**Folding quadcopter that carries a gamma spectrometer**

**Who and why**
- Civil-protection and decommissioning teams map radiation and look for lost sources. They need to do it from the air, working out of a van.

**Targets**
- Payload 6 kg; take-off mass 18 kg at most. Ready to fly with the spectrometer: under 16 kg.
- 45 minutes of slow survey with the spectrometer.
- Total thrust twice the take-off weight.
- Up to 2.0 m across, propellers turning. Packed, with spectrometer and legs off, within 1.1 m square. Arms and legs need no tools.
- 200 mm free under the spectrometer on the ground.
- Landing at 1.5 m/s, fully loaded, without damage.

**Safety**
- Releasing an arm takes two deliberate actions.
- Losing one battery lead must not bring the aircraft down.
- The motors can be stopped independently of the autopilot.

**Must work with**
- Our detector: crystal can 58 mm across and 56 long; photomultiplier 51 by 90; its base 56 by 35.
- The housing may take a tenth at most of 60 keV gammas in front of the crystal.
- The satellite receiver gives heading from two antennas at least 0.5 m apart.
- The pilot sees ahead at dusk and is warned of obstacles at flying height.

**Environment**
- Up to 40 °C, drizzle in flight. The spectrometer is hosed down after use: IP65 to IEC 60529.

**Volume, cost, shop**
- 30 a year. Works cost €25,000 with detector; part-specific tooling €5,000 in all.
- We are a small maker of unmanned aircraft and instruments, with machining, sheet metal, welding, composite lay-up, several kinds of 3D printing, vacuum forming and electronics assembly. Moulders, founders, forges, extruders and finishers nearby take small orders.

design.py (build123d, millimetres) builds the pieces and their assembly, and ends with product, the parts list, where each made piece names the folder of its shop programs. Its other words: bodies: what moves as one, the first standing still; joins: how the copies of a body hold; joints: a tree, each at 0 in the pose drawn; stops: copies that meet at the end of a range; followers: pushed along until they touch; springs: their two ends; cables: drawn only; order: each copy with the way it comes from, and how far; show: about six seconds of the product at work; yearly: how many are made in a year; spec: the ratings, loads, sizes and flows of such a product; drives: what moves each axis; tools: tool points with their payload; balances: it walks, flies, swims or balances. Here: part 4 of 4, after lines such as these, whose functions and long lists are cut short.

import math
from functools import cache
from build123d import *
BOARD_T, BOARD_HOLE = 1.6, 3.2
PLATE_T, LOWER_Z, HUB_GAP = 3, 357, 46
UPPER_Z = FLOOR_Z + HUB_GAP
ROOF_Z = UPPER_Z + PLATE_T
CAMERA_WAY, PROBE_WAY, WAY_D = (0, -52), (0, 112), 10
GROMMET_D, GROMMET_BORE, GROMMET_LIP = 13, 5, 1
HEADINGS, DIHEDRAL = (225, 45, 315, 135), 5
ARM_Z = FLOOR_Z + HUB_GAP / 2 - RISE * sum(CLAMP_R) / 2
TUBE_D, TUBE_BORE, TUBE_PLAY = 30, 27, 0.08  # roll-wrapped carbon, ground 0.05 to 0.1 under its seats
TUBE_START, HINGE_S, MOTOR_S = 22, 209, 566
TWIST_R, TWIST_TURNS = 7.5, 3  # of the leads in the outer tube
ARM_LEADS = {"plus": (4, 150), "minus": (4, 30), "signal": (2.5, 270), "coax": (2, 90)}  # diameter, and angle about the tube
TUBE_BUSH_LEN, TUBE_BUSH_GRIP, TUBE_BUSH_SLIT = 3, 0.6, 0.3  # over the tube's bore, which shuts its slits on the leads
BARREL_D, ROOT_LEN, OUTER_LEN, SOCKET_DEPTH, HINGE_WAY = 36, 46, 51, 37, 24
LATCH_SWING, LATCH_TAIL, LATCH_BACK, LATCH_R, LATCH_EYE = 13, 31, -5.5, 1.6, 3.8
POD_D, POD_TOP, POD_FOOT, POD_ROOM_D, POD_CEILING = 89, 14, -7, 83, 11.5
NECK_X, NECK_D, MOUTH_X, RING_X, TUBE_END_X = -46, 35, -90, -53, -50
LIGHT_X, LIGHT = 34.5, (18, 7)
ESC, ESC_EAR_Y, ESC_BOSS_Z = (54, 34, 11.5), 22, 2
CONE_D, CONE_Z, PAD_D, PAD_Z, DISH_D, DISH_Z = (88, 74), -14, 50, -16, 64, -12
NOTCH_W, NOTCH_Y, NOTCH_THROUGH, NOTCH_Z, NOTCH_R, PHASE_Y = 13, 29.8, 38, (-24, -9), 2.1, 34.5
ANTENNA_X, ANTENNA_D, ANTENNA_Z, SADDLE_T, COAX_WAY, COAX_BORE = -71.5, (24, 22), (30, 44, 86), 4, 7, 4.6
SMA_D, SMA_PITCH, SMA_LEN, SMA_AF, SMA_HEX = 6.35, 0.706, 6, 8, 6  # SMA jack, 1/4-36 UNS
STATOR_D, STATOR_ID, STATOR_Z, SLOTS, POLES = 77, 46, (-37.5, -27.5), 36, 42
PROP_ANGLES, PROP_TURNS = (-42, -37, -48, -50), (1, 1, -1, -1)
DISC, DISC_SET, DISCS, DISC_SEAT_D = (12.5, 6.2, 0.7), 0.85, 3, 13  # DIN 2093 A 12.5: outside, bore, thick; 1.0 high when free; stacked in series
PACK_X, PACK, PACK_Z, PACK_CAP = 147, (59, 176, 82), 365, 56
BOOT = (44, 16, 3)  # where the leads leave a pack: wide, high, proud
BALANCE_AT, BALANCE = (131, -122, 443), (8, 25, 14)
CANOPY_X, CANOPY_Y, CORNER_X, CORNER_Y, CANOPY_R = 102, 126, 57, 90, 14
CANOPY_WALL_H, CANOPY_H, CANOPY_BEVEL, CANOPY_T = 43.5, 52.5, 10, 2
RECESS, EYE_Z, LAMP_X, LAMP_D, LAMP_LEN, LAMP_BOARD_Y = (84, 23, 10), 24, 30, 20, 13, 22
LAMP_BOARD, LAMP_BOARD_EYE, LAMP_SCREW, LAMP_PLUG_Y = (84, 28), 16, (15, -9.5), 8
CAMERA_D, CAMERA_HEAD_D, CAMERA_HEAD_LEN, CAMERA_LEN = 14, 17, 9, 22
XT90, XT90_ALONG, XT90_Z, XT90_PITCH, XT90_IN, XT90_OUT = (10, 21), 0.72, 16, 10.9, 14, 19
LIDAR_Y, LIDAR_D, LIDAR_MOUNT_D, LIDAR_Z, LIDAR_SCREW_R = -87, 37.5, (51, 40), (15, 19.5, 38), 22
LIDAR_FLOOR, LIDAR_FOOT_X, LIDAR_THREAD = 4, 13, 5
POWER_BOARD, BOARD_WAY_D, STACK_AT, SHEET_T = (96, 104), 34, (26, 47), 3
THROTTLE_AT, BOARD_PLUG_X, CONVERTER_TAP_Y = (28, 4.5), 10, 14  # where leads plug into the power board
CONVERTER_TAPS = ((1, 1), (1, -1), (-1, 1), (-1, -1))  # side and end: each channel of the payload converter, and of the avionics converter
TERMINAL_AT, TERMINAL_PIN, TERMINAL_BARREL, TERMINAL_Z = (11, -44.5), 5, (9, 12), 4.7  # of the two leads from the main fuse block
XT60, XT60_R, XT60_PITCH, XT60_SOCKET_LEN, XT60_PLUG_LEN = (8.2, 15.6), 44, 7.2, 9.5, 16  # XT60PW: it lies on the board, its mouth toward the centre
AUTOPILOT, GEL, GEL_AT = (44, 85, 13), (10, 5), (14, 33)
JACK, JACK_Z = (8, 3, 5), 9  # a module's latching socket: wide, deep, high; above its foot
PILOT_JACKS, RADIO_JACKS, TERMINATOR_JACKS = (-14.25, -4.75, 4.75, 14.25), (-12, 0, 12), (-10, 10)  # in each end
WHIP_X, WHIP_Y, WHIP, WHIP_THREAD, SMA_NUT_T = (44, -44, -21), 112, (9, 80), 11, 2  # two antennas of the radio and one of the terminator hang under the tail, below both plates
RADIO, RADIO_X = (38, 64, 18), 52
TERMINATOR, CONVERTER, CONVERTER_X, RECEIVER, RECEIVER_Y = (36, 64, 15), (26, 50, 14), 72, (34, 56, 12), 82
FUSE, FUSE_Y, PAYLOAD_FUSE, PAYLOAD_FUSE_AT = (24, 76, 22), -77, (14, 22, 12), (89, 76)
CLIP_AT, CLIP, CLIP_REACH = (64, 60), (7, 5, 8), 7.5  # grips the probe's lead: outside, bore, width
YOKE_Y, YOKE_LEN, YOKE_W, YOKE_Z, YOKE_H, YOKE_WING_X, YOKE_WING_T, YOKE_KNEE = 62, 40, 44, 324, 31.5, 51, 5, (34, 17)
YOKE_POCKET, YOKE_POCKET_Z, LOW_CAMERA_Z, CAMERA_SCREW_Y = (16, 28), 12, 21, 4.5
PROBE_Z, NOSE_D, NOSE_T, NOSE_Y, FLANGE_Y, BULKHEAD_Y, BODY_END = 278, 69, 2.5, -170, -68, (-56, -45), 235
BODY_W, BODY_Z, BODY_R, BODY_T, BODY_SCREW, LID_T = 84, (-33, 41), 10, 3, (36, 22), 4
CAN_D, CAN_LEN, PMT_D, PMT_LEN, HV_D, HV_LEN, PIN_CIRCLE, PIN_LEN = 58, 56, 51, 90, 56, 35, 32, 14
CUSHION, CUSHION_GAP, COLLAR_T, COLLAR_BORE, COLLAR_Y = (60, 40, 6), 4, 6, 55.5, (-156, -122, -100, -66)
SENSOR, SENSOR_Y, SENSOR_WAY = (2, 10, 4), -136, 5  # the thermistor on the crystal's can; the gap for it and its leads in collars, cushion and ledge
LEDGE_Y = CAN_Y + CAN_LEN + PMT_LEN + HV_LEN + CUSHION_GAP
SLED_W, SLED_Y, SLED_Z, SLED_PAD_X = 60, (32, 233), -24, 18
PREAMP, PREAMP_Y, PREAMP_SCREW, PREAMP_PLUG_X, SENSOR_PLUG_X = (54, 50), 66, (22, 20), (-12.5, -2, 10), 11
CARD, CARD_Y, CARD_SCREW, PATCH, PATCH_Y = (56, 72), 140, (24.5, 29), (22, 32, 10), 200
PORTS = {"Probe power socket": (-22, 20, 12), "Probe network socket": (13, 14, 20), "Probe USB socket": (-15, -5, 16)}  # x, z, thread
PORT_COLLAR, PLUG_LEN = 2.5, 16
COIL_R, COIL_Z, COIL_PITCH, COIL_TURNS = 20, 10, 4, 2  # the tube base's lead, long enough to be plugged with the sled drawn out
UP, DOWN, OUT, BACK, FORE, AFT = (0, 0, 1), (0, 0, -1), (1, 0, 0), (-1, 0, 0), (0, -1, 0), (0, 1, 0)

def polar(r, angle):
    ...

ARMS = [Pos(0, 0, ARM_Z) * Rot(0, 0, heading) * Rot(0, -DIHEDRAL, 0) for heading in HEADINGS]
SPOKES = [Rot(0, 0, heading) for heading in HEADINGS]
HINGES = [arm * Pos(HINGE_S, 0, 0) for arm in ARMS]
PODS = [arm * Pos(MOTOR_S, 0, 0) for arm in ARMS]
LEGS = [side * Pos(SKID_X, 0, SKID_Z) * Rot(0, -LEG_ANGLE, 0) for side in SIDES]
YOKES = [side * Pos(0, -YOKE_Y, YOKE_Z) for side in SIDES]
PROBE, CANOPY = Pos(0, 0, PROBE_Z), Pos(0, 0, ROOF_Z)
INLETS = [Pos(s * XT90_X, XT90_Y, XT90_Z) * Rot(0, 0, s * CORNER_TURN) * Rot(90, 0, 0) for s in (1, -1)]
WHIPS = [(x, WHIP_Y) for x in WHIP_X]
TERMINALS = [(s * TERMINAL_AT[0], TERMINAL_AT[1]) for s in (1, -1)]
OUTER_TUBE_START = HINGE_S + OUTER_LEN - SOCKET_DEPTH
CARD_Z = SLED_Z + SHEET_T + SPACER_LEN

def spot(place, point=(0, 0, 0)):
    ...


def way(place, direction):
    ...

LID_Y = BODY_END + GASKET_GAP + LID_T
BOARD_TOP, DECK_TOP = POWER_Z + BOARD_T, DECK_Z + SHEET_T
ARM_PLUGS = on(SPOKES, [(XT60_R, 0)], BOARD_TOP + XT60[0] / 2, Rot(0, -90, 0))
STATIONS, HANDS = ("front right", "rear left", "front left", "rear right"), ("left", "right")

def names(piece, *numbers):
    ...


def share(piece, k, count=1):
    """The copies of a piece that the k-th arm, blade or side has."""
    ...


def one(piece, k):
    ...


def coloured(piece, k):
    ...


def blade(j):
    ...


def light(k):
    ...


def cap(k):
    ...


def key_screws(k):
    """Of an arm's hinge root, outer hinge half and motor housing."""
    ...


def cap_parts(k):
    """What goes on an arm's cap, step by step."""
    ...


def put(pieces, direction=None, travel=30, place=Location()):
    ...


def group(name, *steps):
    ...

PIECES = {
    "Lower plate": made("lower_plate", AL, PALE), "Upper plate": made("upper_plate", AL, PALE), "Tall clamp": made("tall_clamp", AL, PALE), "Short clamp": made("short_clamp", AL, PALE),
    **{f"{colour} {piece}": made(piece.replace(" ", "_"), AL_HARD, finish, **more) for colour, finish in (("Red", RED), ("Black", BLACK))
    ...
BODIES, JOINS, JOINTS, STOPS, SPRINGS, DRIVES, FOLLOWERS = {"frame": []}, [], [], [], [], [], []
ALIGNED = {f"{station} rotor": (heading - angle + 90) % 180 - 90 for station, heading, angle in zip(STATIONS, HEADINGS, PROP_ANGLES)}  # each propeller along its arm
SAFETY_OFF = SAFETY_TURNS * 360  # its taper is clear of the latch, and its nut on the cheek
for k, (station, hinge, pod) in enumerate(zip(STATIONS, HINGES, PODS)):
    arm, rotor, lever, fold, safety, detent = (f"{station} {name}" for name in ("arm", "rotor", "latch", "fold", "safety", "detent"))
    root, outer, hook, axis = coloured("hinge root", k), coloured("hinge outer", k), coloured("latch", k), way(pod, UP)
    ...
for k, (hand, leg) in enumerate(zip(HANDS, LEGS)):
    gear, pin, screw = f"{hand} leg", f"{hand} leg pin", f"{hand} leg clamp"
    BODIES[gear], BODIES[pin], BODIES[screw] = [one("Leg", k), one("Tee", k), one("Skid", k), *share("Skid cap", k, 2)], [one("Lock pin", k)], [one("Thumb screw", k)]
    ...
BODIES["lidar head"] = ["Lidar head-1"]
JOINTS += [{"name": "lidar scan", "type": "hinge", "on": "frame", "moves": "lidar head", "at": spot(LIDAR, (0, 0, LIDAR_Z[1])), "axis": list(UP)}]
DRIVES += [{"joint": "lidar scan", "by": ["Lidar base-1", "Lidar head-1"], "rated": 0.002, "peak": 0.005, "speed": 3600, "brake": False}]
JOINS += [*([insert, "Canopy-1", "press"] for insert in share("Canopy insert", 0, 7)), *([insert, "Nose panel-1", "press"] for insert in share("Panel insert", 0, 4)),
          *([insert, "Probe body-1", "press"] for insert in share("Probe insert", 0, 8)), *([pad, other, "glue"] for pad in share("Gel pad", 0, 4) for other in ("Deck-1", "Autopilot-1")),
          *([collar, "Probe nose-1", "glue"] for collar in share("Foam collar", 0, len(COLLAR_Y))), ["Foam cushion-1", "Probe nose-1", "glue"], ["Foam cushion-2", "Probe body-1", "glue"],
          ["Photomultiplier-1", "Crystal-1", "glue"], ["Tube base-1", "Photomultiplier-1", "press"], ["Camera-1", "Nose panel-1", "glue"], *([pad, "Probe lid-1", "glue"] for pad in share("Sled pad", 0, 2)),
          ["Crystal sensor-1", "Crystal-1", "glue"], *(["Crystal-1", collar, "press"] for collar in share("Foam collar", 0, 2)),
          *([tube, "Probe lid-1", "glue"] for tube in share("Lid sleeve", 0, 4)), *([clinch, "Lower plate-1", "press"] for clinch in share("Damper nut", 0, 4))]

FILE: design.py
# ---------------------------------------------------------------- order of assembly
def arm_steps(k):
    """The motor, the outer arm that carries it, and the inner arm, each built aside."""
    pod, hinge, screws = PODS[k], HINGES[k], share("Hinge screw", k, 4)
    keys, motor = key_screws(k), [one(piece, k) for piece in ("Motor base", "Stator", "Motor bell", "Rotor ring")]
    fittings = [put(parts, UP, 30, pod) for parts in cap_parts(k)]
    return [
        group(f"motor {k + 1}", put(motor), put(one("Lead guard", k), UP, 20, pod), put(one("Motor mount", k), UP, 20, pod), put(share("Motor screw", k, 4), UP, 25, pod)),
        group(f"outer arm {k + 1}", put(one("Motor housing", k)), put(light(k), DOWN, 35, pod), put(one("Speed controller", k), DOWN, 30, pod), put(share("Controller screw", k, 2), DOWN, 25, pod),
              put(f"@motor {k + 1}", DOWN, 20, pod), put(share("Housing screw", k, 4), UP, 35, pod), put(one("Cable bush", k), BACK, 55, pod), put(one("Outer tube", k), BACK, 45, pod), put(keys[2], DOWN, 10, pod),
              put(cap(k), UP, 25, pod), *fittings, put(coloured("hinge outer", k), BACK, 45, hinge), put(keys[1], DOWN, 10, hinge),
              put(screws[2:], UP, 25, hinge), put(one("Hinge bush", k), UP, 30, hinge), put([one("Fold plunger", k), one("Plunger ball", k)], UP, 30, hinge), put(one("Hinge seal", k), BACK, 10, hinge)),
        group(f"inner arm {k + 1}", put(coloured("hinge root", k)), put(one("Inner tube", k), BACK, 45, hinge), put(keys[0], DOWN, 10, hinge), put(screws[:2], UP, 25, hinge))]


def hinge_steps(k):
    """The outer arm's leads are drawn through the open inner tube with their plugs on; the bush is then put round them in the well."""
    hinge = HINGES[k]
    return [put(f"@outer arm {k + 1}", OUT, 20, hinge), put(one("Hinge pin", k), UP, 45, hinge), put(one("Hinge clip", k), AFT, 15, hinge), put(one("Latch spring", k), FORE, 15, hinge),
            put(coloured("latch", k), FORE, 20, hinge), put(one("Latch pin", k), UP, 30, hinge), put(one("Latch clip", k), FORE, 10, hinge), put(one("Safety screw", k), DOWN, 35, hinge),
            put(one("Safety nut", k), UP, 15, hinge), {"put": [one("Tube bush", k)], "path": [way(hinge, (-10, 0, 0)), [0, 0, 50]]}]


def propeller_steps(k):
    """The screws, with their springs on them, stand in the plate and centre the stacks; the hub goes on last, and they are driven home into it."""
    pod, washers, discs = PODS[k], share("Friction washer", k, 4), share("Disc spring", k, 2 * DISCS)
    return [*(group(f"blade {j + 1}", put(blade(j)), put(one("Blade bush", j), UP, 15, pod)) for j in (2 * k, 2 * k + 1)),
            group(f"propeller {k + 1}", put(one("Propeller plate", k)), *(put(discs[n::DISCS], DOWN, 10, pod) for n in range(DISCS)), put(share("Blade screw", k, 2), DOWN, 30, pod), put(washers[1::2], UP, 20, pod),
                  *(put(f"@blade {j + 1}", UP, 35, pod) for j in (2 * k, 2 * k + 1)), put(washers[0::2], UP, 15, pod), put(one("Propeller hub", k), UP, 25, pod)),
            put(f"@propeller {k + 1}", DOWN, 25, pod), put(share("Propeller screw", k, 4), DOWN, 30, pod)]


def leg_steps(k):
    leg, feet = LEGS[k], share("Skid cap", k, 2)
    return [group(f"leg {k + 1}", put(one("Tee", k)), put(one("Skid", k), FORE, 300, leg), put(feet[0], AFT, 30, leg), put(feet[1], FORE, 30, leg), put(one("Leg", k), UP, 60, leg)),
            put(f"@leg {k + 1}", DOWN, 45, leg), put(one("Lock pin", k), FORE, 40, leg), put(one("Thumb screw", k), FORE, 30, leg)]


ORDER = [
    *(step for k in range(4) for step in arm_steps(k)),
    put("Lower plate-1"), put(share("Damper nut", 0, 4), UP, 10), put("Grommet-1", UP, 10), put(share("Clamp bolt", 0, 16), DOWN, 65),
    put(share("Damper", 0, 4), DOWN, 15), put(share("Damper disc", 0, 4), DOWN, 10), put(share("Payload yoke", 0, 2), DOWN, 40), put(share("Damper screw", 0, 4), DOWN, 15),
    put(share("Keeper sleeve", 0, 2), UP, 15), put(share("Keeper washer", 0, 2), UP, 15), put(share("Keeper screw", 0, 2), UP, 25), put("Camera-2", FORE, 30), put("Camera screw-1", OUT, 20),
    put(share("Battery tray", 0, 2), UP, 20), put(share("Tray screw", 0, 8), UP, 20), put(share("Battery pad", 0, 2), UP, 20),
    *(group(f"inner clamp {k + 1}", put(one("Short clamp", 2 * k)), put(one("Tube dowel", k), DOWN, 10)) for k in range(4)), *(put(f"@inner clamp {k + 1}", UP, 65) for k in range(4)),
    put(names("Tall clamp", 1, 3, 5, 7), UP, 65), *(put(f"@inner arm {k + 1}", UP, 60) for k in range(4)),
    put(names("Tall clamp", 2, 4, 6, 8) + names("Short clamp", 2, 4, 6, 8), UP, 45), put(share("Leg web", 0, 4), UP, 60), put("Upper plate-1", UP, 20), put(names("Grommet", 2, 3), UP, 10), put(share("Clamp nut", 0, 16), UP, 15),
    put(share("Leg socket", 0, 2), DOWN, 20), put(share("Socket screw", 0, 8), UP, 65),
    *(step for k in range(4) for step in hinge_steps(k)),
    put(share("Stack spacer", 0, 4), UP, 15), put(["Payload converter-1", "Avionics converter-1", "Satellite receiver-1", "Main fuse-1", "Payload fuse-1"], UP, 25), put(share("Module screw", 0, 10), UP, 20),
    put("Cable clip-1", UP, 15), put("Clip screw-1", UP, 15),
    put(share("Tail jack", 0, 3), UP, 15), put(share("Tail nut", 0, 3), DOWN, 10), put([*share("Radio antenna", 0, 2), "Terminator antenna-1"], DOWN, 10),
    put(share("Inlet bracket", 0, 2), UP, 35), put(share("Inlet screw", 0, 4), UP, 35), *(put(one("Battery socket", k), UP, 20, INLETS[k]) for k in range(2)),
    group("power board", put("Power board-1"), put(share("Arm socket", 0, 4), UP, 15), put(share("Lead terminal", 0, 2), UP, 15)), put("@power board", UP, 35), put(share("Stack spacer", 1, 4), UP, 15),
    *(put(one("Arm plug", k), UP, 8, ARM_PLUGS[k]) for k in range(4)),
    put("Deck-1", UP, 15), put(share("Deck screw", 0, 4), UP, 15), put(["Radio-1", "Flight terminator-1"], UP, 20), put(names("Module screw", 11, 12, 13, 14), UP, 25),
    put(share("Gel pad", 0, 4), UP, 20), put("Autopilot-1", UP, 20),
    group("nose panel", put("Nose panel-1"), put(names("Panel insert", 1, 2), DOWN, 10), put(names("Panel insert", 3, 4), AFT, 10), put(share("Lamp lens", 0, 2), FORE, 25), put("Camera-1", FORE, 35),
          put("Lamp board-1", AFT, 15), put(share("Lamp screw", 0, 2), AFT, 15)), put("@nose panel", UP, 40),
    group("lidar", put("Lidar mount-1"), put(["Lidar base-1", "Lidar head-1"], UP, 20), put(share("Lidar foot screw", 0, 2), DOWN, 12)),
    group("canopy", put("Canopy-1"), put(share("Canopy insert", 0, 4), DOWN, 10), put(names("Canopy insert", 5, 6, 7), UP, 10), put("@lidar", UP, 15), put(share("Lidar screw", 0, 3), UP, 45)),
    put("@canopy", UP, 60), put(share("Canopy screw", 0, 6), DOWN, 12),
    *(step for k in range(2) for step in leg_steps(k)),
    group("crystal", put("Crystal-1"), put("Crystal sensor-1", OUT, 10)),
    group("detector", put("Probe nose-1"), put("Foam cushion-1", AFT, 120), *(put(collar, AFT, 110) for collar in share("Foam collar", 0, len(COLLAR_Y))), put("@crystal", AFT, 115), put("Magnetic shield-1", AFT, 60),
          put("Photomultiplier-1", AFT, 95), put("Tube base-1", AFT, 20), put("Nose seal-1", AFT, 85)),
    group("sled", put("Probe sled-1"), put(share("Card spacer", 0, 8), UP, 15), put("Backup receiver-1", UP, 15), put(names("Module screw", 15, 16), UP, 15),
          put(["Preamplifier board-1", "Digitiser-1"], UP, 15), put(names("Card spacer", 9, 10, 11, 12), UP, 15), put("Computer-1", UP, 15), put(share("Card screw", 0, 8), UP, 15)),
    group("probe lid", put("Probe lid-1"), put(share("Lid sleeve", 0, 4), AFT, 10), put([f"{piece}-1" for piece in PORTS], AFT, 20), put(["Power socket nut-1", "Network socket nut-1", "USB socket nut-1"], FORE, 15), put(share("Sled pad", 0, 2), FORE, 15)),
    group("probe", put("Probe body-1"), put(share("Probe insert", 0, 4), FORE, 10), put(share("Probe insert", 1, 4), AFT, 10), put("Foam cushion-2", FORE, 75), put("Probe gasket-1", FORE, 10),
          put("Probe bulkhead-1", FORE, 15), put(share("Bulkhead screw", 0, 4), FORE, 20), put("@detector", FORE, 80), put(share("Nose screw", 0, 4), FORE, 20), put("Probe foot-1", DOWN, 15),
          put(share("Foot screw", 0, 2), DOWN, 15), put("@sled", AFT, 210), put("Probe gasket-2", AFT, 10), put("@probe lid", AFT, 20), put(share("Lid washer", 0, 4), AFT, 10), put(share("Lid screw", 0, 4), AFT, 20)),
    put("@probe", DOWN, 30), *(put(one(piece, k), OUT, 50, YOKES[k]) for k in range(2) for piece in ("Probe washer", "Probe bolt")), put("Probe plug-1", AFT, 15),
    put(share("Battery", 0, 2), UP, 100), {"put": share("Wide strap", 0, 2) + share("Narrow strap", 0, 2), "in_place": "wound"},
    *(put(one("Battery plug", k), UP, 12, INLETS[k]) for k in range(2)), put(share("Balance plug", 0, 2), UP, 30),
    *(step for k in range(4) for step in propeller_steps(k))]


# ---------------------------------------------------------------- cables
def via(body, place, *points):
    """Points of a cable, each (x, y, z, direction) in the frame of a place."""
    return [[body, spot(place, point[:3]), way(place, point[3])] for point in points]


def cable(d, colour, *runs):
    return {"d": d, "finish": f"{colour} plastic", "through": [point for run in runs for point in run]}


def loom(d, colour, *points, place=Location()):
    return cable(d, colour, via("frame", place, *points))


def pair(d, apart, *points, place=Location()):
    """A red and a black core, each so far to its side of the points."""
    return [loom(d, colour, *[(*(u + side * v for u, v in zip(point, apart)), point[3]) for point in points], place=place) for colour, side in (("red", 1), ("black", -1))]


def arm_run(k, lead):
    """Straight through the inner tube and the hinge, then in a loose twist along the outer tube: the slack that the fold draws on."""
    start, end, quarters = OUTER_TUBE_START + SOCKET_DEPTH, MOTOR_S + MOUTH_X - 10, 4 * TWIST_TURNS
    step, phase = (end - start) / quarters, ARM_LEADS[lead][1]
    stations = [start - step, *(start + step * n for n in range(1, quarters)), end + step]
    twist = [(s, y, z, (2 * step / math.pi, -z, y) if 0 < n < quarters else OUT) for n, s in enumerate(stations) for y, z in [polar(TWIST_R, phase + 90 * n)]]
    return via("frame", ARMS[k], *[(s, *polar(TWIST_R, phase), OUT) for s in (TUBE_START - GROMMET_LIP, TUBE_START + 2 * TUBE_BUSH_LEN, HINGE_S - ROOT_LEN)]) + via(f"{STATIONS[k]} arm", ARMS[k], *twist)


def jack(x, places, k, size, end, z, way_in=False):
    """The floor of a module's k-th socket at its front (-1) or rear (1) end, as the first or the last point of a lead."""
    return x + places[k], end * (size[1] / 2 - JACK[1]), z + JACK_Z, (0, -end if way_in else end, 0)


def pilot_jack(k, end, way_in=False):
    return jack(0, PILOT_JACKS, k, AUTOPILOT, end, DECK_TOP + GEL[1], way_in)


def radio_jack(k, end, way_in=False):
    return jack(RADIO_X, RADIO_JACKS, k, RADIO, end, DECK_TOP, way_in)


def terminator_jack(k, end, way_in=False):
    return jack(-RADIO_X, TERMINATOR_JACKS, k, TERMINATOR, end, DECK_TOP, way_in)


# Supply rails and what hangs on them
#   44.4 V: two 12S packs in parallel, each by its own XT90 plug (90 A), 8 AWG leads, current sensor and 70 A fuse. The fuse block joins them, and two short 6 AWG leads go on to the power board,
#     The autopilot lands before the cells run low. Nothing cuts out on low voltage: both converters work far below the 35 V to which a spent pack sags.
#     Each motor: its 60 A controller, 41 A peak, behind a 50 A fuse on the power board, by an XT60 plug (60 A) and 12 AWG leads through the arm; three phase leads; no brake or encoder.
#   12 V, 0.3 A in each motor housing: the controller's lamp output, for its navigation light (0.1 A).
#   12 V, 2.5 A, twice: the payload converter's two channels, each behind its own 2 A fuse. One feeds the radio (0.7 A) and nothing else. The other goes to the payload fuse holder:
#     1 A for the probe (0.4 A, M12 lead with 2 A contacts), 0.5 A for the lamp board (0.2 A).
#   5 V, 3 A, twice: the avionics converter's two channels, each behind its own 2 A fuse and with its own lead to one of the autopilot's two inputs. Either alone carries the autopilot,
#     which feeds the lidar with its scan motor and the satellite receiver; the two cameras hang on the radio.
#   Stop: the four throttle lines run from the autopilot through the flight terminator, which has its own cell, receiver and antenna and breaks them all, to the power board and the arms' latching signal plugs.
#   The probe's M12 lead: two cores of 12 V to the preamplifier board, which feeds the tube base and gives 5 V to digitiser, computer and backup receiver;
#     four cores of Ethernet between the radio and the computer; two cores that bring the computer the satellite receiver's position.
#   The thermistor on the crystal's can has two leads to the preamplifier board, whose divider the digitiser reads for the gain's correction.
# A coaxial lead, and a signal lead of several cores, is drawn as one cable
HALF_BOARD, BOARD_END, PLUG_Z, TAP_Z = POWER_BOARD[0] / 2, POWER_BOARD[1] / 2, BOARD_TOP + XT60[0] / 2, BOARD_TOP + 2.5
RISER_R, BEND_R = 8.5, 12  # where the arms' supply leads rise through the well, and their bends
CABLES = []
for k, (station, spoke, pod) in enumerate(zip(STATIONS, SPOKES, PODS)):
    arm, face = f"{station} arm", -ESC[0] / 2
    for colour, lead, y in (("red", "plus", -XT60_PITCH / 2), ("black", "minus", XT60_PITCH / 2)):
        riser = via("frame", spoke, (XT60_R - XT60_PLUG_LEN, y, PLUG_Z, BACK), (RISER_R + BEND_R, y, PLUG_Z, BACK), (RISER_R, y, PLUG_Z - BEND_R, DOWN), (RISER_R, y, ARM_Z + BEND_R + 7, DOWN))
        CABLES.append(cable(ARM_LEADS[lead][0], colour, riser, arm_run(k, lead), via(arm, pod, (TUBE_END_X - 5, y, 3, OUT), (face, y, 3, OUT))))
    sx, sy = (math.copysign(1, v) for v in polar(1, HEADINGS[k]))
    CABLES.append(cable(ARM_LEADS["signal"][0], "white", via("frame", Location(), (sx * (THROTTLE_AT[0] - 3), sy * THROTTLE_AT[1], TAP_Z, (-sx, 0, 0)), (sx * 10, sy * 2.2, PLUG_Z + 4, (-sx, 0, 0)), (sx * 2.2, sy * 2.2, BOARD_TOP, DOWN),
                                                             (sx * 2.2, sy * 2.2, ARM_Z + 10, DOWN)), arm_run(k, "signal"), via(arm, pod, (TUBE_END_X, 0, -1.5, OUT), (face, 0, 7, OUT))))
    for x in (-3, 0, 3):
        CABLES.append(cable(2.4, "black", via(arm, pod, (x, 13, 0, (0, 0.7, -0.7)), (x, 22, -4.6, (0, 1, -0.15)), (x, 27.5, -5, (0, 1, 0)), (x, PHASE_Y, DISH_Z, DOWN), (x, PHASE_Y, STATOR_Z[1] + 2.5, DOWN))))
    for colour, y in (("red", 1), ("black", -1)):
        CABLES.append(cable(1.2, colour, via(arm, pod, (ESC[0] / 2, y, 4, OUT), (LIGHT_X, y, POD_CEILING - 2, UP))))
    if k % 2:
        side = 1 if k == 1 else -1
        CABLES.append(cable(ARM_LEADS["coax"][0], "black", via("frame", Location(), (side * 16, RECEIVER_Y - RECEIVER[0] / 2, ROOF_Z + 6, FORE), (side * 16, 36, ROOF_Z + 6, FORE)),
                            via("frame", spoke, (22, 0, ROOF_Z + 6, BACK), (14, 0, UPPER_Z, DOWN), (14, 0, ARM_Z + 17, DOWN)),
                            arm_run(k, "coax"), via(arm, pod, (ANTENNA_X, 0, TUBE_D / 2 + 2, UP), (ANTENNA_X, 0, ANTENNA_Z[0] - SMA_HEX, UP))))
for side, inlet in zip((1, -1), INLETS):
    mirror_x = lambda *points: [(side * x, y, z, (side * u, v, w)) for x, y, z, (u, v, w) in points]
    for colour, pole in (("red", 1), ("black", -1)):
        level = -pole * XT90_PITCH / 2
        to_fuse = FUSE[1] / 2, FUSE_Y - pole * FUSE[0] / 4, ROOF_Z + XT90_Z - 2 + level / 2, BACK
        CABLES.append(cable(6, colour, via("frame", Location(), *mirror_x((PACK_X - 10 - pole * 4, -PACK[1] / 2 - BOOT[2], PACK_Z + PACK[2] - 9, (0.4, -0.9, 0)),
                                                                           (PACK_X - 3, -126 - pole * 2, ROOF_Z + XT90_Z + level + 1, (-0.3, -0.9, -0.2)))),
                            via("frame", CANOPY * inlet, (0, level, XT90_OUT, DOWN))))
        CABLES.append(cable(6, colour, via("frame", CANOPY * inlet, (0, level, -XT90_IN, DOWN)), via("frame", Location(), *mirror_x(to_fuse))))
    CABLES.append(loom(2.5, "red", *mirror_x((PACK_X - 18, -PACK[1] / 2 - BOOT[2], PACK_Z + PACK[2] - 5, (0, -0.9, 0.4)), (*BALANCE_AT, (0.44, -0.37, -0.82)))))
for (x, y), colour in zip(TERMINALS, ("red", "black")):
    CABLES.append(loom(7.5, colour, *[(x, end, BOARD_TOP + TERMINAL_Z, AFT) for end in (FUSE_Y + FUSE[0] / 2, y - TERMINAL_BARREL[1])]))
for side, end in CONVERTER_TAPS:
    CABLES += pair(1.6, (0, 1, 0), *((side * x, end * CONVERTER_TAP_Y, z, (side, 0, 0)) for x, z in ((HALF_BOARD - 2, TAP_Z), (CONVERTER_X - CONVERTER[0] / 2, ROOF_Z + 11))))
PILOT_Z, MODULE_Z, JACK_TOP = DECK_TOP + GEL[1] + JACK_Z, DECK_TOP + JACK_Z, ROOF_Z + SMA_HEX
BREAKOUT = (CLIP_AT[0], CLIP_AT[1] - CLIP[2], ROOF_Z + CLIP[0] / 2)  # where the probe lead's jacket ends
FUSED_X, FUSED_Y, FUSED_Z = PAYLOAD_FUSE_AT[0] - PAYLOAD_FUSE[0] / 2, PAYLOAD_FUSE_AT[1] - PAYLOAD_FUSE[1] / 2, ROOF_Z + 8  # the payload fuse holder's inner side and front end


def coil(r):
    return [(x, LEDGE_Y + BODY_T + 2 + COIL_PITCH * n / 4, COIL_Z + z, (-z, COIL_PITCH / math.tau, x)) for n in range(4 * COIL_TURNS + 1) for x, z in [polar(r, 90 * n)]]


CABLES += [
    *(core for k, x in enumerate((-CONVERTER_X + 7, -CONVERTER_X - 7))  # 5 V to each of the autopilot's inputs
      for core in pair(1.6, (0, 0, 1), (x, CONVERTER[1] / 2, ROOF_Z + 10, AFT), (x, 42, ROOF_Z + 13, (0, 1, 0.4)), (-40, 64 + 8 * k, PILOT_Z - 12, (1, 0, 0.4)), pilot_jack(k, 1, True))),
    *pair(1.6, (1, 0, 0), (CONVERTER_X + 7, CONVERTER[1] / 2, ROOF_Z + 10, AFT), (CONVERTER_X + 7, 44, ROOF_Z + 14, (0, 1, 0.4)), (72, 60, DECK_TOP - 2, UP), radio_jack(2, 1, True)),  # 12 V to the radio
    loom(2.5, "grey", pilot_jack(0, -1), (-28, -58, PILOT_Z - 3, BACK), terminator_jack(1, -1, True)),  # throttle lines to the terminator, in a loop that leaves the autopilot free on its pads
    loom(2.5, "grey", terminator_jack(1, 1), (-40, 50, MODULE_Z - 2, (0.3, 1, -0.2)), (-24, 62, DECK_TOP - 6, (1, 0, -0.7)), (-BOARD_PLUG_X, BOARD_END - 2, TAP_Z, FORE)),  # and on to the power board
    loom(2.5, "grey", pilot_jack(3, -1), (27, -56, PILOT_Z - 3, OUT), radio_jack(0, -1, True)),  # telemetry
    loom(2.5, "grey", pilot_jack(2, 1), (PILOT_JACKS[2], RECEIVER_Y - 8, ROOF_Z + RECEIVER[2], DOWN)),  # satellite receiver
    loom(2.5, "grey", pilot_jack(3, 1), (13, 64, DECK_TOP, DOWN), (BOARD_PLUG_X, BOARD_END - 2, TAP_Z, FORE)),  # current and voltage
    loom(2, "grey", (5, FUSE_Y + 7, ROOF_Z + FUSE[2], UP), pilot_jack(2, -1, True)),  # each pack's own current, from the fuse block
    *(loom(2, "black", (x + apart, y, z, out), (x + apart, 60, z, AFT), ((x + whip) / 2, 92, ROOF_Z + 24 + apart, (whip - x, 50, -10)), (whip, WHIP_Y, JACK_TOP, DOWN))  # to the antennas under the tail
      for (x, y, z, out), apart, whip in ((radio_jack(1, 1), 2, WHIP_X[0]), (terminator_jack(0, 1), 0, WHIP_X[2]))),
    loom(2, "black", (RADIO_X - 2, *radio_jack(1, 1)[1:]), (RADIO_X - 2, 58, MODULE_Z, AFT), (0, 90, MODULE_Z, BACK), (WHIP_X[1], WHIP_Y - 6, JACK_TOP + 20, (-0.3, 0.6, -0.7)), (*WHIPS[1], JACK_TOP, DOWN)),
    loom(2.5, "grey", pilot_jack(1, -1), (-26, -66, PILOT_Z, BACK), (-52, -80, PILOT_Z - 4, FORE), (-30, -92, PILOT_Z - 5, OUT), (-12, LIDAR_Y - 2, PILOT_Z - 5, OUT),
         (0, LIDAR_Y, ROOF_Z + CANOPY_H - 2, UP), (0, LIDAR_Y, ROOF_Z + CANOPY_H + LIDAR_FLOOR, UP)),  # lidar, in a loop that lets the canopy be lifted and unplugged
    loom(2.5, "black", (0, RECESS[2] + CAMERA_LEN - CANOPY_Y, ROOF_Z + EYE_Z, AFT), (40, -76, MODULE_Z - 3, (1, 0.4, 0.1)), (RADIO_X + RADIO_JACKS[2], -48, MODULE_Z, AFT), radio_jack(2, -1, True)),  # pilot's camera
    loom(2.5, "black", (0, CAMERA_LEN - YOKE_Y - YOKE_LEN / 2, YOKE_Z + LOW_CAMERA_Z, AFT), (*CAMERA_WAY, LOWER_Z, UP), (*CAMERA_WAY, ROOF_Z + 1, UP), (0, -BOARD_END - 5, BOARD_TOP, UP),
         (24, -64, MODULE_Z - 5, (1, 0, 0.2)), (RADIO_X, -48, MODULE_Z, AFT), radio_jack(1, -1, True)),  # bracket camera
    *pair(1.6, (0, 0, 1), (CONVERTER_X + CONVERTER[0] / 2, 10, FUSED_Z, (1, 1, 0)), (PAYLOAD_FUSE_AT[0] + 1, 30, FUSED_Z, AFT), (PAYLOAD_FUSE_AT[0] - 3, FUSED_Y, FUSED_Z, AFT)),  # 12 V to the payload fuses
    *pair(1.2, (0.7, 0, 0), (PAYLOAD_FUSE_AT[0] + 4, FUSED_Y, FUSED_Z, FORE), (95, 20, FUSED_Z, FORE), (92, -30, ROOF_Z + 16, (-0.2, -1, 0.3)), (54, -72, ROOF_Z + EYE_Z + LAMP_PLUG_Y, (-0.7, -0.7, 0.1)),
          (LAMP_X, LAMP_BOARD_Y + BOARD_T - CANOPY_Y, ROOF_Z + EYE_Z + LAMP_PLUG_Y, FORE)),  # 12 V to the lamps
    *pair(1.2, (0, 0, 0.7), (FUSED_X, FUSED_Y + 5, FUSED_Z, BACK), (73, 60, FUSED_Z - 2, FORE), (73, 48, BREAKOUT[2], FORE), (68.5, 43.5, BREAKOUT[2], BACK), (*BREAKOUT, AFT)),  # the probe lead's 12 V cores
    loom(2.5, "blue", radio_jack(0, 1), (RADIO_X + RADIO_JACKS[0], 50, MODULE_Z - 1, (0, 1, -0.3)), (48, 64, DECK_TOP - 3, (0.6, 0, -0.8)), (54, 50, ROOF_Z + 14, (0, -1, -0.5)),
         (58, 38, ROOF_Z + 8, (1, 0, -0.3)), (*BREAKOUT, AFT)),  # its Ethernet cores
    loom(2, "grey", (23, RECEIVER_Y - RECEIVER[0] / 2, ROOF_Z + 6, FORE), (38, 54, ROOF_Z + 6, (0.8, -0.6, 0)), (54, 42, ROOF_Z + 4, OUT), (*BREAKOUT, AFT)),  # its position cores

    loom(5, "black", (*BREAKOUT, AFT), (CLIP_AT[0], CLIP_AT[1] + CLIP[2] / 2, BREAKOUT[2], AFT), (58, 88, ROOF_Z + 10, (-0.6, 0.8, 0.35)),
         (18, 106, ROOF_Z + 21, (-1, 0.3, 0)), (*PROBE_WAY, ROOF_Z + 3, DOWN), (*PROBE_WAY, UPPER_Z - 20, DOWN), (-10, 160, PROBE_Z + 58, AFT),
         (-22, LID_Y - 2, PROBE_Z + 58, AFT), (-22, LID_Y + PORT_COLLAR + PLUG_LEN, PROBE_Z + 20 + PLUG_LEN, DOWN)),  # 12 V and data to the probe
    *pair(1.2, (0.7, 0, 0), (-24, LID_Y - 12, 22, FORE), (-20, 110, 22, FORE), (PREAMP_PLUG_X[0], PREAMP_Y + 22, CARD_Z + BOARD_T + 2, (0, -0.8, -0.6)), place=PROBE),  # 12 V in
    loom(3, "blue", (-21, LID_Y - 12, 18, FORE), (-14, 205, 18, (0.6, -0.8, 0)), (4.5, CARD_Y + CARD[1] / 2, CARD_Z + 19, FORE), place=PROBE),  # Ethernet and position, from the M12 socket to the computer
    loom(3, "black", (0, LEDGE_Y - CUSHION_GAP, 0, AFT), (8, LEDGE_Y + BODY_T + 2, -2, (1, 0.1, 0.3)), *coil(COIL_R), (6, PREAMP_Y - 30, COIL_Z + 12, (-0.8, 0, -0.6)), (0, PREAMP_Y - 31, CARD_Z + 12, DOWN),
         (0, PREAMP_Y - 22, CARD_Z + BOARD_T + 2, AFT), place=PROBE),  # tube base
    *pair(0.8, (0.3, 0.3, 0.3), *[(CAN_D / 2 + SENSOR[0] / 2, y, 0, AFT) for y in (SENSOR_Y + SENSOR[1] / 2, BULKHEAD_Y[0], LEDGE_Y)], *coil(COIL_R + 5)[1:-1],
          (SENSOR_PLUG_X - 1, PREAMP_Y - 29, CARD_Z + 1, (0.4, 0.7, 0.6)), (SENSOR_PLUG_X, PREAMP_Y - 22, CARD_Z + BOARD_T + 2, AFT), place=PROBE),  # thermistor
    *(loom(2, colour, (x, PREAMP_Y + 22, CARD_Z + BOARD_T + 2, AFT), (0.7 * x, CARD_Y - CARD[1] / 2, CARD_Z + 5, AFT), place=PROBE)
      for x, colour in zip(PREAMP_PLUG_X[1:], ("red", "black"))),  # to the digitiser: 5 V with its own return, and the pulses on a screened pair
    loom(2, "grey", (-6, CARD_Y + CARD[1] / 2, CARD_Z + 5, AFT), (-6, CARD_Y + CARD[1] / 2 + 8, CARD_Z + 12, UP), (-6, CARD_Y + CARD[1] / 2, CARD_Z + 19, FORE), place=PROBE),  # digitiser to computer
    loom(2, "grey", (0, CARD_Y + CARD[1] / 2, CARD_Z + 19, AFT), (0, PATCH_Y, SLED_Z + SHEET_T + PATCH[2], DOWN), place=PROBE),  # backup receiver
    loom(4, "blue", (10, CARD_Y + CARD[1] / 2, CARD_Z + 19, AFT), (13, LID_Y - 12, 14, AFT), place=PROBE),  # Ethernet
    loom(3, "grey", (-11, CARD_Y + CARD[1] / 2, CARD_Z + 19, AFT), (-15, LID_Y - 12, -5, AFT), place=PROBE)]  # USB


def everywhere(joint, value):
    return {f"{station} {joint}": value for station in STATIONS}


def flight(turns):
    return {**{f"{station} rotor": 360 * turns * sense for station, sense in zip(STATIONS, PROP_TURNS)}, "lidar scan": 180 * turns}


product = {
    "name": "Folding survey quadcopter with gamma spectrometer", "yearly": 30, "balances": True,
    "pieces": PIECES, "bodies": BODIES, "joins": JOINS, "joints": JOINTS, "stops": STOPS, "followers": FOLLOWERS, "springs": SPRINGS, "drives": DRIVES, "cables": CABLES, "order": ORDER,
    "tools": [{"on": "Payload yoke-1", "at": [0, 0, PROBE_Z], "payload_kg": 6}],
    "show": [{"move": {**ALIGNED, **everywhere("safety", SAFETY_OFF)}, "seconds": 0.5}, {"move": everywhere("latch", LATCH_SWING - 1), "seconds": 0.3},
             {"move": everywhere("fold", 60), "seconds": 0.9}, {"move": everywhere("fold", 0), "seconds": 0.9}, {"move": everywhere("latch", 0), "seconds": 0.3},
             {"move": {**everywhere("safety", 0), **everywhere("blade 1", 30), **everywhere("blade 2", -30)}, "seconds": 0.5},
             {"move": {**flight(1), **everywhere("blade 1", 0), **everywhere("blade 2", 0)}, "seconds": 1.2}, {"move": flight(7), "seconds": 3, "steady": True}],
    "spec": {"grams": 14200, "volts": 44.4, "watts": 7200,  # 12 kg with batteries, and 2.2 kg of probe
             "loads": [{"on": "Motor base-1", "newtons": 88, "way": way(PODS[0], UP)}]},  # a rotor's share of twice the take-off weight of 18 kg
}
